Contract cleaning firms need a robot that cleans hard floors in shops, clinics and offices by itself, at night and among people by day. It sweeps up litter, scrubs and dries the floor, and on other rounds vacuums dry dust. The firm owns its machines and repairs them with its own mechanics. Cleaning staff must be able to take out the brushes, the squeegee and the dirty water by hand, and one person must be able to push a dead machine away.

The robot works indoors, wet, with mild detergent. It must not drive off a stair at full speed. Its emergency stop must halt wheels, brushes and suction even with one fault in the stop circuit.

It returns to docks already installed. Their two charging contacts (29.2 V, 20 A) lie 26 mm apart and 278 mm above the floor. Their water spout is on the centre line, 380 mm up. Sites without a dock fill by hand.

The maker assembles and tests in house. It has machining, welding and sheet metal shops, and regular suppliers of castings, forgings, plastics, rubber, extrusions, wire forms, circuit boards and surface treatment.

| Need | Target or limit |
|---|---|
| Output | 3,000 a year |
| Length, width without bristles, height | 600, 500, 700 mm at most |
| Dry mass | 55 kg at most |
| Clean water, waste water | 10 litres each at least |
| Scrubbed width, swept width | 300, 360 mm at least |
| Working speed | 0.8 m/s |
| Run on one charge | 4.5 h |
| Turn round in an aisle | 750 mm wide |
| Ramp, climbed and held without power | 5 degrees |
| Stop from full speed when power fails | within 0.25 m |
| Push on the nose that stops it | 50 N at most |

# The design

**What the water and the ramp ask**

I start with mass. I allow 48 kg dry and size the tank supports for 113 N of clean water and 103 N of waste, a little over the ten litres asked. Clean water is the heavier case, so the loaded machine is about 60 kg. On 5 degrees it pulls back with 60 × 9.81 × sin 5° = 51 N. That is the slope's part of the wheels' load, and the brakes must hold it with the power off.

**Fitting it into 600 mm**

The brushes decide the length. One disc that scrubs 330 mm needs 330 mm of length, more than half the machine. Two rollers of 60 × 330 mm sit under a hood only 178 mm long, so I take rollers. They turn against each other and throw litter forward into a tray. A side brush at the right front widens the swept path to 410 mm.

From nose to tail I place a swivel castor, the brush deck, two driven wheels and the squeegee. The squeegee's ends curl forward to a width of 420 mm, so that it still covers the wet track in a turn.

The battery goes between the wheels, where 9 kg lies low. That settles the drive. The axle blocks leave 184 mm between them and the pack takes 176, so a gearmotor beside each wheel has no room. The motors must sit in the hubs.

Water takes the upper half. A single tank with a membrane between clean and waste would save height, but the membrane would stand in the side that must be rinsed every day. I use separate tanks: the clean one stays in at the rear, and the waste tank lifts out under the lid beside the dust tank.

**Wheels and brakes**

I buy 165 mm hub motors of 8 N m. The ramp needs 51 × 0.0825 / 2 = 2.1 N m from each. At 93 rpm they run 0.8 m/s. Each has a spring-applied brake of 6 N m, and 2 × 6 / 0.0825 = 145 N holds the ramp nearly three times over. A steel pedal behind each side panel releases its brake for pushing.

Each 16 mm shaft, flatted to 14, lies in a slot of an extruded aluminium block and is squeezed by a 6.35 mm steel cap. Half the weight, 300 N, acts 28 mm outside the block. Taken as a 14 mm round, the shaft sees 8,400 / 269 = 31 MPa, which leaves room for thresholds.

The clean tank lies behind the axle, so a hard start could lift the nose. An arm of each cap carries a sprung ball castor 81 mm behind the axle and 2 mm off the floor.

**The brush deck**

The rollers are 64 mm apart. Two gears meshing directly would be 64 mm across at the pitch line, larger than the rollers, and would touch the floor. Four acetal gears of 32 teeth, module 1.25, are 40 mm each and give opposite rotation. A 100 W motor drives them by a toothed belt, 16 to 64 teeth, at 750 rpm. I estimate 0.5 N m per roller, 1.0 in all, against 1.1 rated at the rollers. That margin is thin and needs a test on rough tile.

The hood is glass-filled nylon. The drive plate and the far bearing carrier are filled PBT, because their bearing seats must keep their size when wet. The carrier comes off with two thumb screws behind a side door, and the rollers slide out.

The deck slides on two 10 mm stainless rods and only rests on its actuator's washer, so it can follow the floor 10 mm down. It lifts 30 mm. I allow 5 × 9.81 N for the deck plus 2 × 19 N for its springs, 87 N against the actuator's 200. The actuator pulls 35 mm beside the nearer rod, so friction in that rod's bush comes on top and is to be tested. The squeegee has the same kind of lift, which raises it 25 mm.

**One blower for two kinds of dirt**

Wet and dry suction could each have a blower. But a second box of 112 mm diameter has no place among the lift actuator, the pump and the roller motor, which rises through the base plate. One 16 kPa blower draws through either the waste tank or the dust tank, and a servo vane under them shuts the other. The price is that the robot dries or vacuums, never both in one pass.

Full vacuum puts about 0.016 × 262 × 284 = 1,190 N on each long wall of the waste tank, so two ribs run right across it. A level sensor ends the job when the tank is full, and a float shuts the air outlet if that fails.

**Frame and skin at 3,000 a year**

The frame is laser-cut sheet: a 4.76 mm S355 base plate, with bulkheads and side frames of 2.28 mm DC01, folded, zinc plated and screwed into clinched nuts or tapped holes. A mechanic can change any one of them. Skin and tanks justify injection moulds: PC-ABS for most of the outside, polypropylene for the lift-out tanks, ABS for the well. These need draft and even walls, mostly 3 mm. The clean tank is a closed hollow that no core could leave, so it is rotomoulded in HDPE. Axle blocks and handle tubes are sawn from aluminium profile, and rods and spindles are turned.

I buy motors, actuators, blower, pump, battery, lidar, cameras, computer, wheel driver, hoses and brushes.

**Stopping before the stair**

A corner sensor's second beam looks 18 degrees down and meets the floor 318 mm ahead of the trailing castor wheel. Braking at 145 / 60 = 2.4 m/s² takes 0.13 m, and 0.1 s of delay adds 0.08, so 0.21 m in all. The stop button opens two relays in series, each through its own contact. Either relay alone cuts wheels, brushes, lifts and blower, and the brakes close.

The bumper moves only 5 mm. It can't absorb a stop that long, so the range sensors must slow the robot first.

**Wiring, assembly and repair**

Two circuit boards stand ahead of the front bulkhead, on its dry side. Most power runs down the right flank and most data down the left, tied to the frame, with free loops at the moving deck and lid.

Assembly starts with the base plate and its bushes: wheels, castor, deck and squeegee from below, then blower and hoses. Bulkheads, side frames and shelf follow, then the battery from below, the clean tank and the rear post. Skin, tanks, lid and bumper come last. For repair the front shell and side panels pull off ball studs, and the battery drops out after two plugs and eight screws.

**Check against the brief**

- Size: met, 541 × 443 × 617 mm without bristles, against 600 × 500 × 700.
- Dry mass: met on the weight estimate, 48 kg; to be weighed. The taller body and tanks will add to it, and have 7 kg to spare.
- Clean water: missed narrowly, 9.9 litres. The tank must be 15 mm taller, which adds 0.54 litre over its 3.6 dm², because rotomoulded walls and their shrinkage scatter by a few tenths.
- Waste water: missed, 8.7 litres, and the sensor stops the job at about 8.0. Battery, blower and dust tank take the room. The tank and the body round it must be 70 mm taller: 2.0 litres over 2.6 × 1.4 dm take 55, the rest covers the sensor's scatter, and 687 mm in all stays under 700. Tipping, and the longer walls under vacuum, must then be worked out again.
- Widths: met, 330 mm scrubbed and 410 swept, against 300 and 360. The side brush serves only the right, so walls must be kept on that side.
- Speed: met, 0.8 m/s; on ramps the controller must hold it to 0.6, for the sake of the stop.
- Run time: not shown, since the draw is a guess. New, the pack must hold 4.5 × 220 × 1.1 / 0.8 = 1,360 Wh, with a tenth for the guess and a fifth lost to ageing. Iron phosphate cells would give 25.6 × 40 = 1,024 Wh, and the pack can't grow between axle blocks, hood and shelf. I therefore fill its case with denser NMC cells, seven in series for the docks' 29.2 V: 25.2 × 60 = 1,512 Wh. The docks leave them about 3 percent short of full, so an aged pack runs 1,467 × 0.8 / 242 = 4.85 h. Of the guessed 220 W, the rollers take 79 and electronics, side brush, pump and valve up to 52, which leaves 89 for blower, wheels and losses. The 250 W blower must run well below its rating, so a power budget must come first, and the average draw is to be tested.
- Turning: met. The nose corner swings 394 mm from the axle's middle and the tail under 236, so 630 mm. With the bristles, which reach 433 mm to one side and 263 to the other, it is 696. The robot must therefore start its turn 60 to 110 mm off the aisle's middle.
- Ramp: met, 194 N of rated drive and 145 N of brake against 51 N.
- Stop: 0.21 m on the level if the tyres grip; to be tested on a wet floor. The limit of 0.25 m asks 0.8² / (2 × 0.17) = 1.9 m/s² of them; if they give less, they need a grippier tread. Down a 5 degree ramp the brakes leave (145 - 51) / 60 = 1.57 m/s², and before they close the robot gains 0.1 × 51 / 60 = 0.085 m/s, so 0.8 m/s would take 0.33 m. The controller must therefore hold the robot to 0.6 m/s on ramps marked in its map, and wherever the inertial unit reads over 1 degree. That makes it 0.685² / (2 × 1.57) = 0.15 m, and 0.06 for the delay, so 0.21 m.
- Nose push: I estimate 22 to 31 N at the lip; to be tested.
- Stair: 0.21 m needed, 0.318 m seen; to be tested on wet and on dark floors. At 25 degrees the floor beams would see 0.236 m, too little in hand for tyres that brake on freshly wetted floor. At 18 degrees the tyres may brake as weakly as 0.8² / (2 × 0.238) = 1.3 m/s², but the floor returns only two fifths of the light. If the wet braking test asks for more, the beams must be set flatter still.
- Emergency stop: met, with one relay or contact stuck the other still cuts wheels, brushes and blower.
- Pushing it dead: not shown. Both side panels must first come off to reach the brake pedals, which the firm must still agree to, and lowered rollers drag with up to 2 × 0.5 / 0.03 = 33 N. The push with the squeegee down must be measured; if it is too much for one person, the lifts need a hand release.
- Dock: met, contacts 26 mm apart at 278 mm, filler at 380 mm.
- Filling by hand: met, through a capped 26 mm neck at the right rear.
- Taking out by hand: met. Rollers and squeegee are held by two thumb screws each, the squeegee's behind slide-off skirts; the side brush pulls off a magnet, and the waste tank lifts out by its bail.
- Wet work: not shown. The roller motor must be ordered sealed, and zinc plating and PC-ABS soaked in the firm's detergent.
- Output: the processes suit 3,000 a year; not costed.

The model that follows still has the smaller tanks. I can't release it until both hold ten litres, the power budget closes, the robot stops before a stair on wet floor, one person can push it dead and its parts are shown to stand the wet.

design.py (build123d, millimetres) builds the pieces and their assembly, and ends with product, the parts list, where each made piece names the folder of its shop programs. Its other words: bodies: what moves as one, the first standing still; joins: how the copies of a body hold; joints: a tree, each at 0 in the pose drawn; stops: copies that meet at the end of a range; loops: pins that close a linkage; couples: gears, screws, belts and cables; followers: pushed along until they touch; rolls: how it runs on the floor; springs: their two ends; order: each copy with the way it comes from, and how far; show: about six seconds of the product at work; along: threaded on before the wire is fixed; carries: the load of its use; yearly: how many are made in a year; spec: the ratings, loads, sizes and flows of such a product; drives: what moves each axis; harnesses: wires and cables with their ends, holds and runs, cut to length. Part 1 of 5:

FILE: design.py
"""Autonomous floor scrubbing robot, 540 x 440 x 617.

One-off housings and plates are drawn in the master frame: the nose points to -y, the robot's left is +x.
Pieces that repeat, turn or are bought have an origin of their own. The whole robot stands turned by HEADING.
"""

import functools
import math

from build123d import *


# ---- general
WALL, DRAFT, GAP = 3, 1, 0.5
COVE, SMALL_COVE, RIB_COVE = WALL / 2, 1.2, WALL / 4  # inside corners of mouldings: between full walls, between thinner ones, at the roots of ribs
SHUT_OFF = 3.5  # the least lean of a parting against its mould's pull
SHEET, PLATE, BASE_T, CAP_T = 2.28, 3.04, 4.76, 6.35  # stock gauges
CLEAR_M3, CLEAR_M4, CLEAR_M5, CLEAR_M6 = 3.4, 4.5, 5.5, 6.6
CLINCH_M4, CLINCH_M5 = 5.4, 6.4  # holes for self-clinching nuts
TAP_DEPTH, DRILL_DEPTH = 2.6, 3.3  # of blind threads in bars, in diameters
BOSS, PILOT = 8.4, 3.3  # for tapping screws 4.2
SMALL_BOSS, SMALL_PILOT = 6.4, 2.3  # for tapping screws 2.9
PRESS = 0.08  # interference of steel in a plastic seat
SEAT_608, SEAT_688, REAMING = 22 - PRESS, 16 - PRESS, 0.4  # the seats are moulded so much smaller
SIDES = (1, -1)  # left, right
FLANKS = [("left", "-x", 1), ("right", "+x", -1)]  # with the way inward
HEADING = -90  # the left flank faces -y

# ---- skin; a plan is (half width, nose, tail, nose radius, front corner, rear corner)
BODY_PLAN = (184, 242, 255, 600, 100, 104)
REAR_PLAN = (189, 242, 255, 600, 100, 104)
BUMPER_PLAN = (197, 262, 255, 900, 78, 90)
BAND_PLAN = (188.5, 252.5, 255, 604, 103, 90)  # upper edge of the bumper's band
RIM_PLAN = (153, 224, 215, 600, 86, 128)
TAIL_R = 1500
SEAM_Z, SEAM_SLOPE = 457, 12.5  # shoulder seam at y = 0
HEAD_ROWS = [  # height at y = 0, slope, plan
    (449, 13, (184, 242, 256, 600, 100, 103)),
    (457, 12.5, (184, 242, 254, 600, 100, 105)),
    (466, 12, (181, 239, 248, 600, 100, 108)),
    (475, 11.5, (175, 232, 242, 600, 100, 111)),
    (485, 11, (168, 227.5, 236, 600, 100, 114)),
    (492, 10.6, (164.6, 226.5, 233, 600, 99.2, 115.5)),
    (500, 10.2, (162, 226, 230, 600, 98, 117)),
    (508, 9.8, (160.2, 225.6, 227, 600, 96.3, 119)),
    (517, 9.3, (158.5, 225.3, 224, 600, 94, 121)),
    (526, 8.85, (157, 224.9, 221, 600, 91.5, 123)),
    (535, 8.4, (155.5, 224.6, 218, 600, 89, 125)),
    (545, 7.9, (153.7, 224.2, 215.2, 600, 87, 127.5)),
    (555, 7.4, (152, 223.8, 212.5, 600, 85, 130)),
]
TOP_ARC = [(-226, 517), (0, 554), (215, 577)]  # (y, z) of the top face
LEDGE, TRIM_W, TRIM_SPLIT = 3.5, 3.2, -8
CROWN_SEAM = [(-260, 501), (108, 519), (142, 480)]  # (y, z) between collar and crown
SHELL_Z, SHELL_GAP, COLLAR_GATE_Y, CROWN_GATE_Y = 127, 2, -240, 205
PANEL_Y, PANEL_X, PANEL_Z, PANEL_FACET = (-17, 140), (183, 195), 24, (30, 4)
SLOT_Y, SLOT_Z, SLOT_X, SLOT_RIBS = (14, 124), (402, 430), 179, (21, 117)
INSERT_Y, INSERT_Z = -58, (163, 415)
RECESS_X, RECESS_Z, RECESS_Y = 64, (441, 497), -198
SCALLOP_R, SCALLOP_RIB_X = 70, 30
SCREEN_X, SCREEN_L, SCREEN_Y = 79, 120, -111
PULL_X, PULL_L, PULL_Y, PULL_DEPTH = 52, 42, 22, 16
BUTTON_X, BUTTON_Y = 83, 155
TURRET, TURRET_R, TURRET_Y, TURRET_Z = 68, 20, 162, (594, 607, 617)
VENT_Y, VENT_Z, VENT_PITCH, VENT_D = 36, 519, 11, (1.8, 2.6, 3.4)
BUMPER_Z, BUMPER_END, BUMPER_TRAVEL = (31, 105, 125), -24, 5
LIP_Z, LIP_OUT, BUMPER_SEAM_X, BAND_SEAM_X = (39, 50), 8, 180, 168
WINDOW_Z, CENTRE_WINDOW_X, CORNER_WINDOW_X = (68, 96), (-21, 21), (127, 163)
SKIRT_Z = (24, 124)
SKIRT_PLAN = [(196, 141), (223, 158, 14), (213, 212, 70), (138, 267, 150), (0, 271)]

# ---- doors and lid
DOOR_HINGE, DOOR_END = (-194, -160), 26
KNUCKLES, DOOR_KNUCKLE, DOOR_BORES = [(52, 62), (92, 102)], (62.4, 91.6), (3, 3.5)
LID_HINGE_Y, LID_HINGE_X, LID_SWING = 104, 72, 110
LID_EDGE, TOP_EDGE, LEAF_DROP = LID_HINGE_Y + 2, LID_HINGE_Y + 4.5, 11.5
LEAF_SCREWS = [(dx, dy) for dx in (-7, 7) for dy in (-18, -42)]
STAY_PIVOT, STAY_PIN = (14, 545), (-14, 536)  # (y, z) on the lid and on the left frame
STAY_X, STAY_W, STAY_SLOT, STAY_BORE, STAY_LUG = 142.3, 13, 5.8, 5.2, (139, 142)
LATCH_Y, LATCH_Z, LATCH_W, LATCH_T, LATCH_TRAVEL, LATCH_TAB_X = 24, 542, 24, 4, 5, (-35, -32)
LATCH_LOW = LATCH_Z - 5
LATCH_CRANK = [(-60, LATCH_Z), (-54, LATCH_LOW)]  # (x, z): the bolt passes over the waste tank's bail and under the finger pull
LATCH_POSTS, LATCH_SPRING = [(-68, LATCH_Y), (-112, LATCH_Y)], (4.5, 0.5, 16)
LATCH_SEAT_X = LATCH_POSTS[0][0] - SMALL_BOSS / 2 - LATCH_SPRING[2]  # where the spring presses the bolt
LATCH_ROOM = (LATCH_Z - 2.25, LATCH_Z + 2.2)

# ---- frame
FLOOR = 121
BASE_Z = FLOOR - BASE_T
BAY_X, BAY_Y = 145, (-170, 100)  # clear room between side frames and bulkheads
FRONT_FACE, REAR_FACE, SIDE_FACE = BAY_Y[0] - SHEET, BAY_Y[1] + SHEET, BAY_X + SHEET
FRONT_TOP, REAR_TOP = 500, 547
PILLAR_D, PILLAR_L = 16, 110
SHELF_Z = FLOOR + PILLAR_L
WELL_Z = SHELF_Z + SHEET
POST_FACE, POST_X = 216, 77
POST_Y = POST_FACE - SHEET
SPACER, STUD_HOLE = 30, 9  # hexagon pillars between frame and shells; holes for the grommets of the ball studs
SHELL_STUDS = [(s * 116, z) for s in SIDES for z in (255, 392)]  # (x, z)
COLLAR_SCREWS = [(s * 95, 458) for s in SIDES]
PANEL_STUDS = [(y, z) for y in (0, 80) for z in (275, 375)]  # (y, z)
PANEL_RIBS, RAIL_X = (38, 56, 100, 118), (175, PANEL_X[0] - GAP)  # the ribs bear on the base plate's rail outside each wheel
HOOK_X, HOOK_Y, HOOK_W, PANEL_TILT = 184.5, 78, 20, 3.5  # a panel hooks into that rail, then tilts up onto its studs
HOOK_SCREWS = [(HOOK_Y + s * 8, FLOOR + 9) for s in SIDES]  # (y, z)
TOP_STUD = 10
TOP_STUDS = [(s * x, y, z + TOP_STUD) for x, y, z in ((108, 118, REAR_TOP), (36, 184, REAR_TOP + SHEET)) for s in SIDES]
REAR_SCREWS = [(s * 68, z) for s in SIDES for z in (280, 410)]
GRIP_Z, POCKET_COVE = 523, 1
CROWN_SCREWS = [(s * x, y, z) for x, y, z in ((94, -186, FRONT_TOP), (12, 232, GRIP_Z - WALL)) for s in SIDES]  # under the lid, under the grip
BRACKET_SCREWS = [(s * 10, 504) for s in SIDES]
SKIRT_SCREWS = [(73, 242.5), (149, 211)]
CONTACT_X, CONTACT_Z, FILL_Z, FILLER_D = 28, (258, 330), 380, 28
EAVE, EAVE_OUT = [(-46, 329), (0, 354), (46, 329)], 13  # (x, z): it sheds the filler's drips to both sides of switch and contacts
HANDLE_X, HANDLE_Y, HANDLE_Z, HANDLE_TRAVEL = 45, 232, (211, 545), 220
BUMPER_PIN_X, BUMPER_PIN_Z, BUMPER_BOSS_Y = 84, 72, -243  # the pins lie between lip and knee, so that a push on either slides them
BUMPER_SWITCH_X, BUMPER_SWITCH_Z = 41, 92
SENSOR_X, SENSOR_Y = (0, 143, -143), (-251, -229, -229)  # faces of the bumper's sensors
SENSOR_Z, SENSOR_EAR = sum(WINDOW_Z) / 2, 22
FLOOR_BEAM = 18  # the corner sensors' upper lenses look so far down: they meet the floor in the tyres' tracks, 318 ahead of the caster
DOOR_MAGNET = (-178.1, -5, 119)
PILLARS = [(s * x, y) for x, y in ((122, -14), (132, 200)) for s in SIDES]
FOOT_SCREWS = [(x, BAY_Y[0] + 11) for x in (-125, -30, 40, 125)]
CORNER_SCREWS = {BAY_Y[0]: (270, 375), BAY_Y[1]: (270, 465)}  # heights on the side frames' end flanges
CORNER_X = 134
SHELF_SCREWS = [(s * 136, 113) for s in SIDES]
POST_SCREWS = [(s * 66, 218) for s in SIDES]
BRIDGE_SCREWS = [(s * 37, 119) for s in SIDES]
HINGE_SCREWS = [(s * LID_HINGE_X + dx, LID_HINGE_Y + 15) for s in SIDES for dx in (-7, 7)]
WELL_SCREWS = [(s * 128, y) for s in SIDES for y in (-122, 18)]
CONTACT_SCREWS = [(s * 35, 300) for s in SIDES]
CONTACTS, MAIN_SWITCH_Z = [(s * 13, 278) for s in SIDES], 312
HANDLE_GUIDE_Z, HANDLE_GUIDE_L, HANDLE_D = 475, 70, 16
GRIP_PIN_Z = 534
CONTACT_PROFILE = [(0, -8), (3.5, -8), (4.03, -7.5), (4.03, 0), (9, 0), (9, 2.5), (8.5, 3), (0, 3)]  # (radius, z)
CONTACT_KNURL = (-4.2, -0.2)  # z of the straight knurl under the head
HANDLE_SCREWS = [(s * HANDLE_X + dx, HANDLE_GUIDE_Z + dz) for s in SIDES for dx, dz in ((-17, -22), (17, 22), (-17, 22), (17, -22))]

# ---- running gear
WHEEL_D, WHEEL_W, TRACK, AXLE_Y, AXLE_D, AXLE_FLATS = 165, 44, 300, 110, 16, 14
AXLE_BLOCK_X, AXLE_BLOCK = 107, (30, 52)
AXLE_BOLTS = [(a * 7, b * 17) for a in SIDES for b in SIDES]
CAP_Z = (WHEEL_D - AXLE_D) / 2 - CAP_T
HUB_LEAD = (117.5, AXLE_Y + 42, WHEEL_D / 2)  # the cable leaves the brake's back plate rearward
LEVER_X, LEVER_SCREWS, RELEASE = TRACK / 2 - WHEEL_W / 2 - 9, (39, 53), 8  # a brake lever's inner face, its threads from the axle, its throw
PEDAL_X, PEDAL_Y, PEDAL_Z = 175, (26, 39), 31
TAIL, TAIL_D, TAIL_GAP, TAIL_TRAVEL = (113, 191), 24, 2, 10  # sprung anti-tip castors, just off the floor
CASTER_Y, CASTER_H, CASTER_D, CASTER_TRAIL = -204, 68, 50, 20
CASTER_BOLTS = [(a * 19, b * 18) for a in SIDES for b in SIDES]
CASTER_FEET = [(a * 53, b * 15) for a in SIDES for b in SIDES]
SWITCH_SCREWS = [(y, BUMPER_SWITCH_Z) for y in (-214, -200)]  # (y, z)
CASTER_LEG_X, CASTER_BRACKET_L = 35 - PLATE / 2, 52
CLIFFS = [(117, -212, 0), (-117, -212, 0), (47, 240, 180)]  # x, y and turn of each floor sensor's flange
CLIFF_SCREWS = [(x + dx, y) for x, y, _ in CLIFFS for dx in (-5.5, 5.5)]
BUMPER_GUIDE_Y, BUMPER_GUIDE_L, BUMPER_FLARE = -208, 30, 1.5
BUMPER_GUIDE_SCREWS = [(s * BUMPER_PIN_X + dx, BUMPER_GUIDE_Y) for s in SIDES for dx in (-13, 13)]
BUMPER_SPRING = (10.5, 0.7, 20)  # outside, wire, fitted length
BRUSH, BRUSH_R, BRUSH_SHELF, BRUSH_ARMS = (-168, -183), 95, 44, (120, 300)
BRUSH_BOLTS = [(0, -15.5), (0, 15.5)]  # M3 on the 31 circle of a 37 mm gearmotor
BRUSH_FEET = [(BRUSH[0] + 35, BRUSH[1] + dy) for dy in (6, -14)]

# ---- brush deck
ROLLER_D, ROLLER_X, ROLLER_Y = 60, (-183, 147), (-76, -12)
ROLLERS = [(y, ROLLER_D / 2) for y in ROLLER_Y]  # (y, z)
HOOD_X, HOOD_Y, HOOD_Z = (-184, 152), (-156, 22), (17, 76)
HOOD_SCREWS = [(-97, 72), (9, 72)]
TRAY_Y, TRAY_Z, TRAY_DRAFT = (-151.5, -107.5), (17, 69), 0.7
TRAY_TAB_X, TRAY_TAB_TOP, TRAY_TONGUE, TRAY_HOOK = (HOOD_X[0] - 2.2, HOOD_X[0] - 0.4), 84, 24, 2
CARRIER_Y = TRAY_Y[1] + 1.5
FIN, FIN_Z = 1.4, 9  # the fins carry the nozzle's rubber lips
NOZZLE_GAP, FRINGE_T, FRINGE_LAP, FRINGE_SLIT, FINGERS = 2.5, 0.5, 8, 1.5, 43
REAR_FIN_Y, END_FIN_X = HOOD_Y[1] - WALL / 2, (HOOD_X[1] - 2, HOOD_X[0] - WALL / 2)
LONG_LIP_X, END_LIP_Y = (-179, 143), (-100, 17)
MODULE, TEETH, GEAR_W, PULLEY_Z, PULLEY_W, BELT_SETTING = 1.25, 32, 6.5, 7.2, 9.8, 3
IDLER_Z = ROLLER_D / 2 + math.sqrt((MODULE * TEETH) ** 2 - ((ROLLER_Y[1] - ROLLER_Y[0] - MODULE * TEETH) / 2) ** 2)
IDLERS = [(y, IDLER_Z) for y in (sum(ROLLER_Y) / 2 - MODULE * TEETH / 2, sum(ROLLER_Y) / 2 + MODULE * TEETH / 2)]
BELT_PITCH, BELT_W, PULLEY_TEETH = 3, 9, (16, 64)
MOTOR = (-115, 110)
MOTOR_SCREWS = [(MOTOR[0] + a * 13.5, MOTOR[1] + b * 13.5) for a in SIDES for b in SIDES]
DRIVE_X = (HOOD_X[1], 155.5, 176.6)  # back and face of the plate, face of the cover
GEAR_X, COVER_WALL = DRIVE_X[1] + GAP, 2.4
GEAR_WEB, PULLEY_WEB, TIP_ROUND, TOOTH_COVE = 2.6, 2.5, 0.2, 0.55
GEAR_HUB, GEAR_GATE_R, THRUST_RING = 12, 6.05, (10.2, 0.8)  # the idler's gate and the seals of the pulley's bearings run outside this ring: diameter, height
PULLEY_HUB, PULLEY_SHOULDER, WIDTH_688 = 21, 14, 5
PULLEY_SEATS = (0, GEAR_HUB - WIDTH_688)
DRIVE_OUTLINE = [(-102, 5, 20), (14, 5, 20), (20, 60), (20, 82), (-22, 100), (-112, 143), (-146, 128), (-146, 93), (-108, 68)]
COVER_SCREWS = [(7, 52), (-80, 113.5), (-135.5, 110), (-97, 48.5), (-44, 16)]
DRIVE_GASKET = (2, 1.4)  # free, and as the screws' bosses leave it
SPINDLE_PROFILE = [(0, -16), (5, -16), (6, -15), (6, 0), (4, 0), (4, 34.5), (3.5, 35), (0, 35)]  # (radius, z)
DRIP_NIPPLE, DRIP_X, DRIP_Y = (15, -14), (-165, 130), 8  # over the side of the rear roller that runs down to the floor

# ---- lifts and squeegee
DECK_LIFT, SQUEEGEE_LIFT, FLOAT = 30, 25, 10
ROD_D, BUSH_L, BUSH_HOLES = 10, 55, 29
ROD_L = BASE_Z - 6 + BUSH_L + FLOAT - HOOD_Z[1]
ROD_SEAT = FLOOR + 6 + FLOAT - ROD_L  # on the squeegee
DECK_GUIDES, DECK_JACK = [(17, -44), (-157, -44)], (52, -44)  # the fixed bush stands 50 from the sum of weight and springs
SPRING_SEAT_Z = HOOD_Z[1] - 8  # the springs stay 5 clear of solid when the deck is raised
DECK_SPRINGS, DECK_SPRING, SPRING_PIN_D = [(-45, -16), (-100, -16)], (20, 1.2, BASE_Z - SPRING_SEAT_Z), 15
SQUEEGEE_Y, SQUEEGEE_R, CHANNEL_Z, SQUEEGEE_TOP, TOWER_Z = 232, 680, 10, 36, 78
WING_R, WING_ANGLES = 45, (13.8, 80)  # both ends curl forward round the wheels
CHANNEL_TOP, STRIP_T, STRIP_HEAD = 28, 2.8, 2.5
SQUEEGEE_CENTRE = (0, SQUEEGEE_Y - SQUEEGEE_R)
SQUEEGEE_JACK, *SQUEEGEE_GUIDES = [(x, SQUEEGEE_CENTRE[1] + math.sqrt(SQUEEGEE_R**2 - x**2)) for x in (-46, -110, 110)]
SQUEEGEE_SCREWS = [(x, SQUEEGEE_CENTRE[1] + math.sqrt(SQUEEGEE_R**2 - x**2)) for x in (145, -145)]
JACK_BOLTS = [(a * 13, b * 10) for a in SIDES for b in SIDES]
NIPPLE_D = 26.6  # stretches a hose of 25 bore
RISER_D, RISER_L, SOCKET_EAR, DRY_FLANGE, WET_FLANGE, WIPER_T = 25, 52, 21, 6, 47, 3
SQUEEGEE_SPRING = (23, 1.4, BASE_Z - SQUEEGEE_TOP)

# ---- water, air and supply
DRY_IN, DRY_OUT, WET_IN, WET_OUT, WET_RISER = (10, -118), (-80, -112), (105, 48), (-80, -26), (0, SQUEEGEE_Y)
HOSE, HOSE_Z, HOSE_BENDS, ELBOW_R, NIPPLE_L = (30, 25), 172, (45, 55), 24, {DRY_IN: 22, WET_IN: 16}
FAN, FAN_TOP, FAN_EARS = (-82, -82), 201, [(45, -45), (-45, 45)]
PORT_SEAT = 1.5  # the outlets' seats stand so far under the well
VANE, VANE_R, VANE_Z, PLENUM_TOP = (-8, -69), 19, WELL_Z - PORT_SEAT - 2, WELL_Z - 4
FAN_MOUNT_T, BLOWER_Z, FAN_LEAD_Z, SEAL_T = 8, FLOOR + 5.5, 139.5, 6
COOLING_Z, LEAD_NOTCH, COOLING_NOTCH = 148, (20, 158), (48, 171)  # notches in the fan box: width at the foot, top
PLENUM_OUTLINE = [(-99, -138), (-45, -138), (8, -88), (8, -28), (-45, 0), (-99, 0), (-118, -45), (-118, -93)]
PLENUM_GATE = (14, -62)  # at the end of a tab, outside the gasket
SERVO_SCREWS = [(VANE[0] + dx, VANE[1] + dy) for dx in (-5, 5) for dy in (-14, 34)]  # 48 x 10, of the standard 40 x 20 servo
SPLINE_TOP, HORN_T = 4, 2.5
WELL_X, WELL_Y, WELL_TOP, WELL_SLOPE = 136, (-161, 93), 531, 7.5
TANK_X, TANK_Z = 131, WELL_Z + WALL + 4
DUST_Y, DUST_TOP, WASTE_Y, WASTE_TOP = (-156, -77), 503, (-58, 87), 524
FULL_SENSOR = (-35, 480)  # (y, z): it trips while the float is still 19 under the bell
BAIL_Z, BAIL_D, BAIL_R, BAIL_REACH, BAIL_EYE, BAIL_FLAT, BAIL_BORE = 480, 6, 9, 104, 7, 16, 5.7
BAIL_NUT, BAIL_NUT_FLANGE, BAIL_PLAY = 6, 1.2, 0.4
BAIL_REST, COVER_LIFT = 30.9, 40  # the bail lies on the cover, which comes out sideways under it once it is raised
BASKET_OFF, BASKET_TOP, WELL_DRAIN, DRAIN_HOSE = 10, 510, (60, 14), (11, 8)
PIPE_D, FILTER_Z, BAG_Z, BELL_Z = 33, 380, (245, 492), 512
SHOULDERS = {WET_IN: 455, WET_OUT: 425}  # on the pipes, for basket and float cage
FLOAT_D, FLOAT_BORE, FLOAT_T, FLOAT_WALL, FLOAT_Z = 54, 31, 34, 3.5, SHOULDERS[WET_OUT] + 4
WASTE_PIPES, DUST_PIPES = [(WET_IN, 505), (WET_OUT, BELL_Z + 6)], [(DRY_IN, 440), (DRY_OUT, FILTER_Z + 12)]
BAG_INLET, BAG_COLLAR_X, BAG_SPOUT = (DRY_IN[1], DUST_PIPES[0][1] + ELBOW_R + 2), DRY_IN[0] + ELBOW_R + 1, 8  # (y, z); the elbow reaches so far in
RIBS_X, RIB_H = (-44, 44), 165
PAD = (80, 30, 5)
CLEAN_Z, CLEAN_TOP = WELL_Z + PAD[2], REAR_TOP - 8
VALVE, GAUGE, DRAIN, BREATHER, PORT_D, PORT_FLANGE = (127, 150), (100, 180), (-104, 180), (-60, 175), 20, 3
NECK, NECK_D, NECK_TOP, POCKET_Z, DRAIN_Z = (-128, 200), 34, 548, 516, 218
CLEAN_PLAN = [(167, 105, 10), (178, 155, 60), (178, 188, 60), (128, 238, 30), (81, 243, 9), (81, 208, 6)]
BATTERY_X, BATTERY_Y, BATTERY_Z, BATTERY_R = 88, (28, 200), (22, SHELF_Z - 5.4), 20
CRADLE_EARS = [(48, 82), (138, 177)]  # (y, y), before and behind the axle blocks
CRADLE_SCREWS = [(s * 102, y) for s in SIDES for front, rear in CRADLE_EARS for y in (front + 8, rear - 8)]
PUMP, PUMP_BOLTS = (96, -4), [(0, -18), (0, 18)]

# ---- electronics
BOARD_Y = BAY_Y[0] - 8
POWER_BOARD, POWER_Z, CONTROL_BOARD, CONTROL_Z = (190, 110), 195, (190, 130), 335
PLUG_PEGS = [(-88.35, -39.2), (-88.35, -30.8), (88.35, -35)]  # of the Mini-Fit headers
UNITS = {  # side, y, z, length, height, depth
    "computer": (1, -80, 335, 110, 110, 24),
    "driver": (-1, -78, 340, 97, 130, 27),
    "left camera": (1, 58, 416, 72, 24, 24),
    "right camera": (-1, 58, 416, 72, 24, 24),
    "speaker": (1, 62, 465, 44, 40, 12),
}
CAMERA_Z = 471
LIDAR_SCREWS, LIDAR_FOOT = [(s * 20, s * 20) for s in SIDES], 3
CABLE_HOLES, GROMMET_D = [(113, -187), (-113, -187), (-107, 198), DRIP_NIPPLE, (55, 221)], 18
LINK = "VAUX +12V VSW COIL1 COIL2 RUN_D FULL_D DOCK GND GND FAN_PWM FAN_FG ROLL_PWM ROLL_FG WAKE GND"
POWER_PLUGS = {  # reference, nets from pin 1
    "battery": ("J1", "GND VBAT"),
    "charge": ("J2", "GND CHG"),
    "wheels": ("J3", "GND VWHEEL"),
    "blower": ("J4", "GND GND FAN_PWM VFAN VFAN FAN_FG"),
    "roller": ("J5", "ROLL_PWM GND ROLL_FG VROLL"),
    "switch": ("J6", "VKEY VMAIN"),
    "link": ("J7", LINK),
}
CONTROL_PLUGS = {
    "link": ("J1", LINK),
    "top": ("J2", "VLIDAR GND LIDAR_TX LIDAR_RX VSTOP COIL1 VSTOP COIL2 KEY GND VSENSE LAMP_D VSENSE WASTE GND -"),
    "wheels": ("J3", "CANH CANL GND"),
    "battery": ("J4", "CANH CANL"),
    "right nose": ("J5", "BRUSH_A BRUSH_B VSENSE GND BRUSH_FG RIGHT_BUMP GND VSENSE RIGHT_RANGE GND VSENSE RIGHT_CLIFF GND RIGHT_DROP"),
    "computer": ("J6", "+12V GND CANH CANL"),
    "machine": ("J7", "DECK_A DECK_B WIPE_A WIPE_B +3V3 +3V3 DECK_POS WIPE_POS GND GND VSERVO GND SERVO HANDLE VSENSE GND VSENSE GND LEVEL TAIL_CLIFF PUMP_D VALVE_D VWET VWET VSENSE GND"),
    "left nose": ("J8", "LEFT_BUMP GND VSENSE GND LEFT_RANGE LEFT_CLIFF VSENSE GND LASER_TX LASER_RX VSENSE GND LEFT_DROP -"),
}
TIES = {  # sheet, middle of the bundle, its direction
    "battery 1": ("Right frame", (-153, -130, 247), "+y"),
    "battery 2": ("Right frame", (-153, -60, 247), "+y"),
    "charge 1": ("Right frame", (-152.5, -100, 262), "+y"),
    "charge 2": ("Right frame", (-152.5, -15, 262), "+y"),
    "charge 3": ("Tank shelf", (-138, 145, 226), "+y"),
    "hubs 1": ("Right frame", (-153.5, 55, 290), "-z"),
    "hubs 2": ("Tank shelf", (-156, 130, 225), "+y"),
    "hubs 3": ("Tie mount 2", (28, 212, BASE_Z - 7.2), "+x"),
    "blower 1": ("Base plate", (-162, -140, 125), "+y"),
    "roller 1": ("Front bulkhead", (105, -167, 212), "-x"),
    "right 1": ("Front bulkhead", (-125, -175, 235), "-z"),
    "right 2": ("Front bulkhead", (-125, -175, 160), "-z"),
    "left 1": ("Front bulkhead", (125, -175, 235), "-z"),
    "left 2": ("Front bulkhead", (125, -175, 160), "-z"),
    "left 3": ("Base plate", (72, -178, 113), "-x"),
    "machine 1": ("Left frame", (151, -125, 252), "+y"),
    "machine 2": ("Left frame", (151, -40, 252), "+y"),
    "machine 3": ("Left frame", (151, 40, 252), "+y"),
    "machine 4": ("Tank shelf", (156, 116, 228), "+y"),
    "top 1": ("Right frame", (-150, -90, 430), "+y"),
    "top 2": ("Right frame", (-150, 45, 470), "+y"),
    "top 4": ("Rear post", (-28, 200.5, 552), "+x"),
    "camera 1": ("Front bulkhead", (70, -174.5, 425), "-x"),
    "camera 2": ("Front bulkhead", (-70, -174.5, 425), "-x"),
    "camera 3": ("Front bulkhead", (101, -174.5, 474), "-x"),
    "screen 1": ("Left frame", (149.5, 25, 474), "+z"),
    "screen 3": ("Rear bulkhead", (52, 120, 549.5), "-y"),
    "screen 4": ("Tie mount", (64, 25, 548.5), "-y"),
}


# =============================== features ===============================
# Outlines lie square to an axis: (y, z) for "x", (x, z) for "y", (x, y) for "z".
# A feature has its full size where it starts, and narrows by its draft toward its end.

X, Y, Z = Vector(1, 0, 0), Vector(0, 1, 0), Vector(0, 0, 1)
WAYS = {"+x": X, "-x": -X, "+y": Y, "-y": -Y, "+z": Z, "-z": -Z}


def tan(angle):
    return math.tan(math.radians(angle))


def span(middle, size):
    return middle - size / 2, middle + size / 2


def level(axis, at):
    return {"x": Plane.YZ.offset(at), "y": Plane.XZ.offset(-at), "z": Plane.XY.offset(at)}[axis]


def rect(u, v):
    return [(u[0], v[0]), (u[1], v[0]), (u[1], v[1]), (u[0], v[1])]


def both_sides(half):
    """A symmetric outline from its half at +x."""
    return [*half, *[(-p[0], *p[1:]) for p in reversed(half)]]


def outline(points, r=0, inset=0):
    """A polygon with rounded corners (a third number is that corner's own radius), drawn inset all round."""
    spots = [Vector(p[0], p[1]) for p in points]
    hand = math.copysign(1, sum(a.cross(b).Z for a, b in zip(spots, spots[1:] + spots[:1])))
    corners = []
    for k, spot in enumerate(spots):
        a, b = (spot - spots[k - 1]).normalized(), (spots[(k + 1) % len(spots)] - spot).normalized()
        spot += Z.cross(a + b) * (hand * inset / (1 + a.dot(b)))
        radius, turn = points[k][2] if len(points[k]) > 2 else r, math.atan2(a.cross(b).Z, a.dot(b))
        if radius:
            radius = max(radius - inset * hand * math.copysign(1, turn), 0.5)
            leg = radius * abs(math.tan(turn / 2))
            corners.append((spot - a * leg, spot + (b - a).normalized() * (radius / math.cos(turn / 2) - radius), spot + b * leg))
        else:
            corners.append((spot,))
    with BuildSketch() as sketch:
        with BuildLine():
            for before, corner in zip(corners[-1:] + corners, corners):
                if (corner[0] - before[-1]).length > 1e-6:
                    Line(before[-1], corner[0])
                if len(corner) == 3:
                    ThreePointArc(*corner)
        make_face()
    return sketch.face()


def raised(face, axis, start, end, draft=0):
    """A sketch extruded along an axis."""
    way = {"x": X, "y": Y, "z": Z}[axis] * (end - start)
    face = level(axis, start) * face
    face = face if face.normal_at().dot(way) > 0 else -face
    return Solid.extrude_taper(face, way, draft) if draft else Solid.extrude(face, way)


def prism(axis, points, start, end, r=0, draft=0, inset=0):
    return raised(outline(points, r, inset), axis, start, end, draft)


def block(x, y, z, axis="z", r=0, draft=0, inset=0):
    u, v, w = {"x": (y, z, x), "y": (x, z, y), "z": (x, y, z)}[axis]
    return prism(axis, rect(u, v), *w, r, draft, inset)


def rod(axis, at, d, start, end, draft=0):
    """A round boss, pin or hole."""
    plane = Plane(level(axis, start).from_local_coords(at), z_dir={"x": X, "y": Y, "z": Z}[axis] * (end - start))
    length = abs(end - start)
    return Solid.make_cone(d / 2, d / 2 - length * tan(draft), length, plane) if draft else Solid.make_cylinder(d / 2, length, plane)


def turned(profile, at=(0, 0)):
    """A profile of (radius, z) revolved about an upright axis."""
    return Pos(*at) * Solid.revolve(Plane.XZ * outline(profile), 360, Axis.Z)


def bent(axis, line, t, start, end, radius=1):
    """Sheet t thick along a middle line, its bends about the axis; their inside radius is in thicknesses."""
    spots, flanks = [Vector(*p) for p in line], []
    for side in SIDES:
        flank = []
        for k, spot in enumerate(spots):
            a = (spot - spots[k - 1] if k else spots[1] - spot).normalized()
            b = (spots[k + 1] - spot).normalized() if k + 1 < len(spots) else a
            edge, turn = spot + Z.cross(a + b) * (side * t / 2 / (1 + a.dot(b))), a.cross(b).Z * side
            flank.append((edge.X, edge.Y, 0 if abs(turn) < 1e-6 else t * (radius + (turn < 0))))
        flanks += flank[::side]
    return prism(axis, flanks, start, end)


def rounded_end(solid, way, radius):
    """Rounds the rim of the face that lies furthest that way."""
    return solid.fillet(radius, solid.faces().sort_by(Axis((0, 0, 0), way))[-1].edges())


def put(*solids):
    add(list(solids), clean=False)


def cut(*solids):
    add(list(solids), mode=Mode.SUBTRACT, clean=False)


def keep(solid):
    add(solid, mode=Mode.INTERSECT, clean=False)


def holes(axis, spots, d, start, end, draft=0):
    cut(*[rod(axis, at, d, start, end, draft) for at in spots])


def bosses(axis, spots, tip, root, within=None, d=BOSS, pilot=PILOT):
    """Cored screw bosses that grow from a wall; within clips them to a curved one."""
    posts = [rod(axis, at, d, tip, root, -0.6) - rod(axis, at, pilot + 0.1, tip, root, 0.5) for at in spots]
    put(*[post & within if within else post for post in posts])


def floor_at(part, axis, at):
    """The largest flat face at a level."""
    return part.faces().filter_by(axis).filter_by_position(axis, at - 0.01, at + 0.01).sort_by(SortBy.AREA)[-1]


def roots(face):
    """The edges of all that stands within a face."""
    return [edge for wire in face.inner_wires() for edge in wire.edges()]


def flipped(shape):
    return shape.mirror(Plane.YZ)


def place(at, z=Z, x=None):
    return Location(Plane(at, x_dir=x, z_dir=z))


def stood(point):
    """A point or direction of the master frame, as the robot stands."""
    return [round(c, 4) + 0.0 for c in Vector(*point).rotate(Axis.Z, HEADING)]


# =============================== the skin ===============================


def plan_arcs(plan, inset=0, taper=DRAFT):
    """The left half of a plan, nose to tail: four arcs as (centre, radius, from, to), with a straight flank between the corners."""
    half, nose, tail, r_nose, r_front, r_rear = (size - inset for size in plan)
    out, along = Vector(1, 0).rotate(Axis.Z, -taper), Vector(0, 1).rotate(Axis.Z, -taper)
    ends = []
    for way, reach, big, small in ((-1, nose, r_nose, r_front), (1, tail, TAIL_R - inset, r_rear)):
        centre, start = Vector(0, way * (reach - big)), Vector(half, 0) - out * small
        foot = (centre - start).dot(along)
        corner = start + along * (foot + way * math.sqrt((big - small) ** 2 - (centre - start).dot(out) ** 2))
        ends.append((centre, big, corner, small, math.degrees(math.atan2(corner.Y - centre.Y, corner.X))))
    (a, ra, b, rb, front), (d, rd, c, rc, rear) = ends
    return [(a, ra, -90, front), (b, rb, front, -taper), (c, rc, -taper, rear), (d, rd, rear, 90)]


def on_arc(arc, share):
    centre, radius, start, end = arc
    return centre + Vector(radius, 0).rotate(Axis.Z, start + (end - start) * share)


def plan_face(plan, inset=0, taper=DRAFT):
    nose, front, rear, tail = plan_arcs(plan, inset, taper)
    with BuildSketch() as sketch:
        with BuildLine():
            for arc in (front, rear):
                ThreePointArc(*[on_arc(arc, share) for share in (0, 0.5, 1)])
            Line(on_arc(front, 1), on_arc(rear, 0))
            mirror(about=Plane.YZ)
            for end, middle in ((on_arc(nose, 1), on_arc(nose, 0)), (on_arc(tail, 0), on_arc(tail, 1))):
                ThreePointArc(end, middle, (-end.X, end.Y))
        make_face()
    return sketch.face()


def upright(plan, inset=0, z=(0, 700), taper=DRAFT):
    return raised(plan_face(plan, inset, taper), "z", *z)


def plan_points(plan):
    """Points once round a plan, from the middle of its tail."""
    nose, front, rear, tail = plan_arcs(plan)
    a, b = on_arc(front, 1), on_arc(rear, 0)
    half = [on_arc(nose, k / 3) for k in range(3)] + [on_arc(front, k / 6) for k in range(6)] + [a + (b - a) * (k / 9) for k in range(9)]
    half += [on_arc(rear, k / 6) for k in range(6)] + [on_arc(tail, k / 2) for k in range(3)]
    return [Vector(-p.X, p.Y) for p in half[:0:-1]] + half[:-1]


@functools.cache
def head(inset=0):
    """The flared body above the shoulder seam; with inset, the room inside it."""
    ring = plan_points(HEAD_ROWS[6][2])
    steps = [0]
    for a, b in zip(ring, ring[1:] + ring[:1]):
        steps.append(steps[-1] + (b - a).length)
    sections = []
    for k, (z, slope, plan) in enumerate(HEAD_ROWS):
        low, high = HEAD_ROWS[max(k - 1, 0)], HEAD_ROWS[min(k + 1, len(HEAD_ROWS) - 1)]
        lean = [math.hypot(1, (low[2][i] - high[2][i]) / (high[0] - low[0])) for i in range(3)] + [1, 0.8, 0.7]
        spots = plan_points([size - inset * f for size, f in zip(plan, lean)])
        sections.append(Wire([Edge.make_spline([Vector(p.X, p.Y, z + p.Y * tan(slope)) for p in spots], periodic=True, parameters=steps)]))
    return Solid.make_loft(sections)


def seam_z(y):
    return SEAM_Z + y * tan(SEAM_SLOPE)


def below_seam(up=0):
    return prism("x", [(-400, -50), (400, -50), (400, seam_z(400) + up), (-400, seam_z(-400) + up)], -400, 400)


def below_crown_seam(inset=0):
    (y0, z0), (y1, z1), (y2, z2) = CROWN_SEAM
    return prism("x", [(y0, 380), (y2, 380), (y2, z2), (y1, z1, 30), (y0, z0)], -400, 400, inset=inset)


@functools.cache
def top_circle():
    arc = Edge.make_three_point_arc(*TOP_ARC)
    return arc.arc_center.X, arc.arc_center.Y, arc.radius


def top_z(y, down=0):
    yc, zc, radius = top_circle()
    return zc + math.sqrt((radius - down) ** 2 - (y - yc) ** 2)


def on_top(x, y, down=0):
    """A place on the top face, its z square to that face."""
    yc, zc, _ = top_circle()
    return place((x, y, top_z(y)), Vector(0, y - yc, top_z(y) - zc), X) * Pos(0, 0, -down)


def below_top(down=0):
    with BuildSketch() as sketch:
        with BuildLine():
            arc = ThreePointArc(*[(y, top_z(y, down)) for y in (-330, 0, 330)])
            Polyline(arc @ 1, (330, 300), (-330, 300), arc @ 0)
        make_face()
    return raised(sketch.face(), "x", -300, 300)


def insert_notch():
    """Its sill leans about its middle, so that the mould's halves can shut along it"""
    front, rear = (INSERT_Z[0] - (y - (INSERT_Y + PANEL_Y[0]) / 2) * tan(SHUT_OFF) for y in (INSERT_Y, 0))
    return prism("x", [(INSERT_Y, front, 3), (0, rear), (0, INSERT_Z[1] - INSERT_Y * tan(SEAM_SLOPE)), (INSERT_Y, INSERT_Z[1], 3)], -300, 300)


def under_shell():
    """The front shell's foot keeps an even seam over the bumper."""
    return prism("x", [(-300, 0), (0, 0), (0, SHELL_Z - 2.2), (-230, SHELL_Z), (-300, SHELL_Z)], -300, 300)


def make_front_shell():
    """Its foot clears the bumper. For service it is pulled 10 off its studs, and on over the bumper with its flanks sprung outside the collar."""
    with BuildPart() as p:
        extrude(Plane.XY.offset(FLOOR) * plan_face(BODY_PLAN), 400, Z)
        keep(below_seam(-5))
        put(upright(BODY_PLAN, WALL / 2, (300, 600)) & below_seam(-SHELL_GAP))  # shadow step under the collar
        cut(upright(BODY_PLAN, WALL), block((-300, 300), (PANEL_Y[0] - GAP, 300), (0, 700)))
        cut(insert_notch(), under_shell())
        bosses("y", SHELL_STUDS, FRONT_FACE - SPACER, -245, upright(BODY_PLAN, 2))
    return p.part.clean()


def make_side_insert():
    """Dark pane behind the notch in each flank of the front shell."""
    with BuildPart() as p:
        with BuildSketch():
            RectangleRounded(48, 280, 3)
        extrude(amount=2.5, taper=DRAFT)
    return p.part


def contact_window(grow=0):
    return block((-CONTACT_X, CONTACT_X), (290, 235), CONTACT_Z, "y", 8, DRAFT, -1.4 - grow)


def make_rear_shell():
    """Its back, with screw wells and the openings for the dock"""
    with BuildPart() as p:
        extrude(Plane.XY.offset(SKIRT_Z[1] + GAP) * plan_face(REAR_PLAN, taper=-DRAFT), 420, Z)
        keep(below_seam(-GAP))
        cut(upright(REAR_PLAN, WALL, taper=-DRAFT), block((-300, 300), (-300, PANEL_Y[1] + GAP), (0, 700)))
        put(*[rod("y", at, 14, POST_FACE, 260, -DRAFT) & upright(REAR_PLAN, 2, taper=-DRAFT) for at in REAR_SCREWS])
        holes("y", REAR_SCREWS, 9.5, POST_FACE + WALL, 260, -DRAFT)
        holes("y", REAR_SCREWS, CLEAR_M4, POST_FACE, 230)
        eave = [(x, z + 1.2) for x, z in EAVE] + [(x, z - 1.2) for x, z in reversed(EAVE)]
        put(prism("y", eave, REAR_PLAN[2] - 2, REAR_PLAN[2] + EAVE_OUT, draft=DRAFT))
        cut(contact_window(), rod("y", (0, FILL_Z), 32, 260, 240, DRAFT), rod("y", (DRAIN[0], DRAIN_Z), 23, 260, 240, DRAFT))
    return p.part.clean()


def panel_body(inset=0, start=PANEL_X[0]):
    """The raised side panel: steep at its front, top and foot, a little less so at the rear. A facet runs down its front edge."""
    faces = []
    for x in (start, PANEL_X[1] - inset):
        rise = x - PANEL_X[0]
        y0, y1, edge = PANEL_Y[0] + inset + rise * tan(2), PANEL_Y[1] - inset * 1.1 - rise * 0.5, inset + rise * 0.3
        faces.append(level("x", x) * outline([(y0, PANEL_Z + edge), (y1, PANEL_Z + edge), (y1, seam_z(y1) - 2 - edge), (y0, seam_z(y0) - 2 - edge)]))
    with BuildPart() as p:
        loft(faces, ruled=True)
        wide, deep = PANEL_FACET
        split(bisect_by=Plane((PANEL_X[1] - inset, PANEL_Y[0] + wide, 0), z_dir=(-wide, deep, 0)))
        fillet([e for e in p.edges() if e.center().X > start + 1 and abs(e.center().Y - PANEL_Y[0] - wide) > 0.1], 4.5 - inset)
    return p.part


def side_panel():
    with BuildPart() as p:
        add(panel_body())
        cut(panel_body(WALL, PANEL_X[0] - 1))
        put(block((PANEL_X[1] - 1, SLOT_X - 2.5), SLOT_Y, SLOT_Z, "x", 4, 3, -2.5))
        cut(block((PANEL_X[1] + 1, SLOT_X), SLOT_Y, SLOT_Z, "x", 4, 3), block((170, 190), SLOT_Y, SLOT_Z, "x", 6, 0, 4))
        ramp = prism("y", [(SLOT_X - 1, SLOT_Z[0] - 1), (PANEL_X[1] - 1, SLOT_Z[0] - 1), (PANEL_X[1] - 1, SLOT_Z[0] + 1), (PANEL_X[0], SLOT_Z[0] + 6), (SLOT_X - 1, SLOT_Z[0] + 7)], *SLOT_Y)
        put(*[ramp & block((SLOT_X - 2, PANEL_X[1]), span(y, 2), span(SLOT_Z[0], 20), "x", draft=DRAFT) for y in SLOT_RIBS])  # on the slot's sill
        bosses("x", PANEL_STUDS, SIDE_FACE + SPACER, PANEL_X[1] - 2.8)
        bosses("x", HOOK_SCREWS, HOOK_X, PANEL_X[1] - 2.8, d=SMALL_BOSS, pilot=SMALL_PILOT)
        holes("x", HOOK_SCREWS, SMALL_PILOT - 0.1, HOOK_X, PANEL_X[1] - 2.4)
        put(*[block((PANEL_X[1] - 2, PANEL_X[0]), span(y, 1.8), (PANEL_Z, SLOT_Z[0] - 8), "x", draft=0.6) & panel_body(WALL / 2, PANEL_X[0] - 1) for y in PANEL_RIBS])
    return p.part


def make_left_panel():
    return side_panel()


def make_right_panel():
    with BuildPart() as p:
        add(side_panel())
        cut(block((200, 180), (-30, DOOR_END + 7), (0, BUMPER_Z[2] + 2), "x", 3, DRAFT))  # way for the side door
        mirror(about=Plane.YZ, mode=Mode.REPLACE)
    return p.part


def make_panel_hook():
    """Its tongue drops into the base plate's rail"""
    z = HOOK_SCREWS[0][1]
    with BuildPart() as p:
        extrude(outline(both_sides([(HOOK_W / 2 - 1.5, BASE_Z - z), (HOOK_W / 2, FLOOR - z + 3), (14, FLOOR - z + 3), (14, 6)]), 1.2), SHEET, Z)
        holes("z", [(y - HOOK_Y, 0) for y, _ in HOOK_SCREWS], 3.2, 0, SHEET)
    return p.part


def make_side_window():
    with BuildPart() as p:
        with BuildSketch():
            RectangleRounded(SLOT_Y[1] - SLOT_Y[0] + 2, SLOT_Z[1] - SLOT_Z[0] + 2, 5)
        extrude(amount=2, taper=DRAFT)
    return p.part


def recess(grow=0):
    """The funnel in front of the depth camera; a scallop in its floor frees the lower lenses' view."""
    mouth = outline(rect((-RECESS_X - 8, RECESS_X + 8), (RECESS_Z[0] - 5, RECESS_Z[1] + 1)), 4, -grow)
    throat = outline(rect((-RECESS_X + 9, RECESS_X - 9), (RECESS_Z[0] + 7, RECESS_Z[1] - 2)), 4, -grow)
    funnel = Solid.make_loft([(level("y", -245) * mouth).outer_wire(), (level("y", RECESS_Y + grow) * throat).outer_wire()], ruled=True)
    dish = rod("y", (0, RECESS_Z[0] + 1 + SCALLOP_R), 2 * (SCALLOP_R + grow), RECESS_Y + grow, -245, -DRAFT)
    return funnel + (dish & block((-50, 50), (-250, RECESS_Y + grow), (RECESS_Z[0] - 9, RECESS_Z[0] + 9)))

def recess_ribs():
    low = RECESS_Z[0]
    side_view = prism("x", [(RECESS_Y + 1, low + 6), (RECESS_Y + 1, low + 10.5), (-208, low + 10), (-228, low - 1), (-226, low - 2)], -RECESS_X, RECESS_X)
    return [side_view & block(span(s * SCALLOP_RIB_X, 1.8), (RECESS_Y + 2, -230), span(low, 30), "y", draft=0.6) for s in SIDES]


def make_collar():
    with BuildPart() as p:
        add(head(), clean=False)
        keep(below_crown_seam(0.3) - below_seam())
        cut(head(WALL) - recess(2.6))
        cut(recess())
        put(*recess_ribs())
        cut(block((-47, 47), (RECESS_Y - 1, RECESS_Y + 5), (452, 491), "y", 3))
        cut(block((-120, 120), (-260, -220), (390, seam_z(COLLAR_GATE_Y))))  # land for the gate, in the seam
        bosses("y", COLLAR_SCREWS, FRONT_FACE - SPACER, -230, head(WALL / 2))
    return p.part


def vents():
    """The holes over the speaker: staggered rows that rise with the top, and get finer toward the patch's edge."""
    pins = []
    for row in range(8):
        for column in range(8):
            across = column + row % 2 / 2
            y = VENT_Y + across * VENT_PITCH - row
            z = VENT_Z + 3.8 * row + (y - VENT_Y) * 0.14
            ring = min(int(min(across, 7.5 - across, row, 7 - row)), len(VENT_D) - 1)
            pins += [rod("x", (y, z), VENT_D[ring], 147, 180, -0.6)] * (z > 521)
    return pins


def grip_pocket(grow=0):
    return rounded_end(block((-68, 68), (220, 290), (600, GRIP_Z - grow), "z", 10, DRAFT, -1.4 - 0.8 * grow), -Z, POCKET_COVE + grow)


def filler_pocket(grow=0):
    """Open to the right rear, round the clean tank's neck."""
    half = NECK_D / 2 + 4
    pocket = block((-half, half), (-half, 90), (POCKET_Z - grow, 600), "z", half - 1, -DRAFT, -grow)
    return Pos(*NECK) * Rot(0, 0, 42) * rounded_end(pocket, -Z, POCKET_COVE + grow)


def crown_room(wells):
    """The hollow under the crown, with a cove wherever ledge, pockets and screw wells meet its wall or each other"""
    room = ((head(WALL) & below_top(LEDGE + WALL)) - [grip_pocket(WALL), filler_pocket(2.5), *wells]).solid()
    ledge, wall, foot = room.faces().sort_by(SortBy.AREA)[-3:]
    corners = [edge for face in room.faces() - [wall, foot] for edge in face.edges() if edge in wall.edges()]
    return room.fillet(COVE, corners + roots(ledge))


def make_crown():
    """The top of the head. The ledge under lid and top panel, and the pockets for grip and filler cap"""
    wells = [rod("z", (x, y), 14, z, 580, -DRAFT) for x, y, z in CROWN_SCREWS[:2]]
    with BuildPart() as p:
        add(head(), clean=False)
        keep(below_top(LEDGE) - below_seam() - (below_crown_seam(-0.3) - wells))
        cut(crown_room(wells))
        cut(grip_pocket(), filler_pocket(), *[rod("z", (x, y), 9.5, z + WALL, 590, -DRAFT) for x, y, z in CROWN_SCREWS[:2]])
        mouth = [(88, -177, 6), (88, -163, 3), (138, -163, 32), (138, LID_HINGE_Y - 4), (150.8, LID_HINGE_Y - 4), (150.8, LID_HINGE_Y + 4), (94, LID_HINGE_Y + 4), (94, 130, 4), (32, 130, 4), (32, 192, 12)]
        stay_way = block((130, 148), (STAY_PIN[0] - 4, STAY_PIVOT[0] + 30), (505, 600), r=3)
        cut(prism("z", both_sides(mouth), 505, 600) + stay_way - below_top(LEDGE + WALL + 0.3))
        cut(*[rod("z", (x, y), CLEAR_M4, z - 1, z + 5) for x, y, z in CROWN_SCREWS])
        holes("z", [(s * BUTTON_X, BUTTON_Y + 1) for s in SIDES], 34, 555, 590)
        holes("z", [(s * HANDLE_X, HANDLE_Y) for s in SIDES], 18, 515, 530)
        holes("z", [at[:2] for at in TOP_STUDS], 15, 555, 590)
        holes("z", [NECK], NECK_D + 2.4, POCKET_Z - 9, POCKET_Z)
        cut(*vents())
        cut(block((-120, 120), (190, 230), (top_z(CROWN_GATE_Y, LEDGE), 600)))  # land for the sprue, under the top panel
    return p.part


def rim_trim(y):
    with BuildPart() as p:
        add(upright(RIM_PLAN, -0.4, (450, 600)))
        keep(below_top(0.5) & block((-200, 200), y, (450, 600)))  # a whole ring is too long to fill: in halves
        cut(below_top(LEDGE), upright(RIM_PLAN, TRIM_W))
    return p.part


def make_front_trim():
    return rim_trim((-250, TRIM_SPLIT - 0.1))


def make_rear_trim():
    return rim_trim((TRIM_SPLIT + 0.1, 250))


def top_sheet(y, down=WALL):
    return (upright(RIM_PLAN, TRIM_W + 1.2, (450, 600)) & below_top() & block((-200, 200), y, (450, 600))) - below_top(down)


def lid_axis_z():
    return top_z(LID_HINGE_Y) - 3


def pull_body(inset=0, z=(0, -PULL_DEPTH)):
    return block((-PULL_X, PULL_X), span(0, PULL_L), z, "z", 14, 12, inset)


def make_lid(drilled=True):
    axis_z = lid_axis_z()
    with BuildPart() as p:
        add(top_sheet((-250, LID_EDGE)))
        screen = on_top(0, SCREEN_Y)
        put(screen * block((-SCREEN_X, SCREEN_X), span(0, SCREEN_L), (-2, -5), "z", 4, 12, -3))
        cut(screen * block((-SCREEN_X, SCREEN_X), span(0, SCREEN_L), (1, -2.3), "z", 4, 12, -1))
        cut(screen * block((-SCREEN_X, SCREEN_X), span(0, SCREEN_L), (-1, -6), "z", 8, 12, 4))
        cut(on_top(0, PULL_Y) * pull_body(1.5, (1, -5)))
        for s in SIDES:  # hinge seats
            cut(block(span(s * LID_HINGE_X, 27), (LID_HINGE_Y - 4, 120), (550, 580)))
            posts = around((s * LID_HINGE_X, LID_HINGE_Y), LEAF_SCREWS)
            put(*[rod("z", at, SMALL_BOSS, axis_z - LEAF_DROP, top_z(at[1], 2), -0.6) for at in posts])
            for dx, start in ((-7, 45), (7, -42)):  # ribs lead the hinge's moment into the skin
                put((block(span(s * (LID_HINGE_X + dx), 2.4), (start, posts[0][1]), (565, 530), draft=0.6) & below_top(1)) - below_top(9))
            for at in posts:
                holes("z", [at], SMALL_PILOT + 0.1, axis_z - LEAF_DROP, axis_z - LEAF_DROP + 8, 0.5)
            put((block(span(s * 120, 2.6), (-140, 80), (565, 515), draft=0.6) & below_top(1)) - below_top(11))  # stiffening ribs
        y, z = STAY_PIVOT  # the stay's lug, tied to the ribs
        lug = prism("x", [(y - 16, 560), (y - 7, z - 6.5, 5), (y + 7, z - 6.5, 5), (y + 30, 560)], 130, 150)
        put(lug & block(STAY_LUG, span(y, 80), (560, 530), draft=0.55) & below_top(1))
        put(*[(block((LID_HINGE_X + 7, STAY_LUG[0] + 1), span(y + s * 7.5, 2), (560, 530), draft=0.55) & below_top(1.2)) - below_top(8.5) for s in SIDES])
        if drilled:
            holes("x", [STAY_PIVOT], STAY_BORE, STAY_LUG[0] - 1, STAY_LUG[1] + 1)
        root = top_z(LATCH_Y, WALL / 2)
        bosses("z", LATCH_POSTS, LATCH_ROOM[0], root, d=SMALL_BOSS, pilot=SMALL_PILOT)  # they guide the latch bolt
        put(*[block(span(x, 1.8), (y + s * 2.4, y + s * 6.5), (root, LATCH_ROOM[1]), draft=0.6) for x, y in LATCH_POSTS for s in SIDES])
    return p.part


def make_lid_stay():
    """Its slot runs on a screw in the left frame, and ends the lid's swing before the hinges do"""
    axis = Vector(LID_HINGE_Y, lid_axis_z())
    raised_pivot = axis + (Vector(STAY_PIVOT) - axis).rotate(Axis.Z, -LID_SWING)
    near, far = math.dist(STAY_PIVOT, STAY_PIN) - 4, (raised_pivot - Vector(STAY_PIN)).length - (STAY_SLOT - 5.5) / 2
    with BuildPart() as p:
        with BuildSketch():
            with Locations((far / 2 + 1, 0)):
                SlotCenterToCenter(far + 2, STAY_W)
            with Locations(((near + far) / 2, 0)):
                SlotCenterToCenter(far - near, STAY_SLOT, mode=Mode.SUBTRACT)
            Circle(STAY_BORE / 2, mode=Mode.SUBTRACT)
        extrude(amount=SHEET)
    return p.part


def latch_ramp():
    """(x, z) of the lead-in, up to the tip under the crown's ledge."""
    return [(-137, LATCH_LOW), (-142, top_z(LATCH_Y - 5, LEDGE + WALL) - 1.7)]


def make_latch_bolt():
    """Its tab, in the finger pull, releases the lid. All but the tab is"""
    foot, tip = latch_ramp()
    with BuildPart() as p:
        with BuildSketch(Plane.XY.offset(LATCH_Z)):
            add(outline(rect((foot[0], LATCH_TAB_X[1]), span(LATCH_Y, LATCH_W)), 1.5))
            with Locations([(x - LATCH_TRAVEL / 2, y) for x, y in LATCH_POSTS]):
                SlotOverall(SMALL_BOSS + LATCH_TRAVEL + 0.15, SMALL_BOSS + 0.4, mode=Mode.SUBTRACT)
            add(outline(rect((LATCH_SEAT_X, LATCH_POSTS[0][0]), span(LATCH_Y, LATCH_SPRING[0] + 0.4))), mode=Mode.SUBTRACT)
        extrude(amount=2 * LATCH_T, both=True)
        keep(bent("y", [(tip[0], LATCH_Z), *LATCH_CRANK, (0, LATCH_LOW)], LATCH_T, *span(LATCH_Y, 2 * LATCH_W), 0.5))
        put(block(span(LATCH_SEAT_X, 9), span(LATCH_Y, 2), span(LATCH_Z, 2)))  # peg in the spring
        put(block(LATCH_TAB_X, span(LATCH_Y, 10), (LATCH_LOW, top_z(LATCH_Y, 3)), r=1, draft=DRAFT))
        nose = prism("y", [foot, tip, (tip[0], tip[1] + 1), (tip[0] + 3, tip[1] + 1), (foot[0] + 1.5, LATCH_Z), (foot[0] + 1.2, foot[1])], *span(LATCH_Y, 12))
        put(nose & block((-150, -120), span(LATCH_Y, 10), (foot[1], 560), draft=DRAFT))
    return p.part.clean()


def pull_hollow():
    hollow = pull_body(3.6, (2, 2 - PULL_DEPTH))
    return hollow.fillet(3, hollow.edges().group_by(Axis.Z)[0])


def make_finger_pull():
    with BuildPart() as p:
        add(pull_body(2))
        fillet(p.edges().group_by(Axis.Z)[0], 5)
        put(block((-PULL_X, PULL_X), span(0, PULL_L), (0, 1), "z", 14, DRAFT, -0.5))
        cut(pull_hollow())
        cut(block((LATCH_TAB_X[0], LATCH_TAB_X[1] + LATCH_TRAVEL), span(0, 10), (-20, -10), r=1, inset=-0.6))
        cut(block((-20, 34), (-30, -10), (-LEDGE, -20), draft=-3))  # fingers hook under the lid here
    return p.part


def turret_body(z, inset=0, draft=DRAFT):
    return block(span(0, TURRET), span(TURRET_Y, TURRET), z, "z", TURRET_R, draft, inset)


def make_top_panel():
    with BuildPart() as p:
        add(top_sheet((TOP_EDGE, 250), LEDGE))
        cut(turret_body((590, 560), 3.2))
        cut(turret_body((562, 590), -2.6, -DRAFT) - turret_body((562, 590), -1.8) - below_top(0.7))  # seam round the turret's foot
        cut(*[on_top(s * BUTTON_X, BUTTON_Y) * rod("z", (0, 0), 23.4, 1, -4, 6) for s in SIDES])  # 22 mm panel holes of IEC 60947-5-1
        for x, y, z in TOP_STUDS:  # it snaps off with the turret, to bare the lidar and the hinges' screws
            put(rod("z", (x, y), BOSS, z, top_z(y, 2), -0.6))
            holes("z", [(x, y)], PILOT + 0.1, z, top_z(y, 1.9), 0.5)
    return p.part


def turret_posts():
    reach = TURRET / 2 - TURRET_R + (TURRET_R - 4.5) / math.sqrt(2)
    return [(a * reach, TURRET_Y + b * reach) for a in SIDES for b in SIDES]


def make_turret_base():
    with BuildPart() as p:
        add(turret_body((562, TURRET_Z[0]), -0.6))
        chamfer(p.edges().group_by(Axis.Z)[-1], 1.5)
        cut(rounded_end(turret_body((561, TURRET_Z[0] - 2.5), 2), Z, SMALL_COVE), below_top())
        holes("z", [(0, TURRET_Y)], 47, 585, 600)
        holes("z", turret_posts(), 3.1, 589, 600)
    return p.part


def make_turret_cap():
    low, high, top = TURRET_Z
    with BuildPart() as p:
        add(turret_body((high, top)))
        fillet(p.edges().group_by(Axis.Z)[-1], 3)
        cut(rounded_end(turret_body((high - 1, top - 2.2), 2.6), Z, SMALL_COVE))
        post = block((27.6, 37.8), span(0, 3.8), (top - 2, low), r=1, draft=0.7)  # edge-on to the beam
        put(*[Pos(0, TURRET_Y) * post.rotate(Axis.Z, a) for a in range(45, 360, 90)])
        put(*[rod("z", at, 2.8, low, low - 2.3) for at in turret_posts()])
    return p.part


@functools.cache
def bumper_body(inset=0, past=0):
    low, knee, top = BUMPER_Z
    band = [a + (b - a) * (1 + past / (top - knee)) for a, b in zip(BUMPER_PLAN, BAND_PLAN)]
    with BuildPart() as p:
        extrude(Plane.XY.offset(low - past) * plan_face(BUMPER_PLAN, inset), knee - low + past - inset / 3, Z)
        loft([Plane.XY.offset(knee - inset / 3) * plan_face(BUMPER_PLAN, inset), Plane.XY.offset(top + past) * plan_face(band, inset * 1.25)], ruled=True)
    return p.part
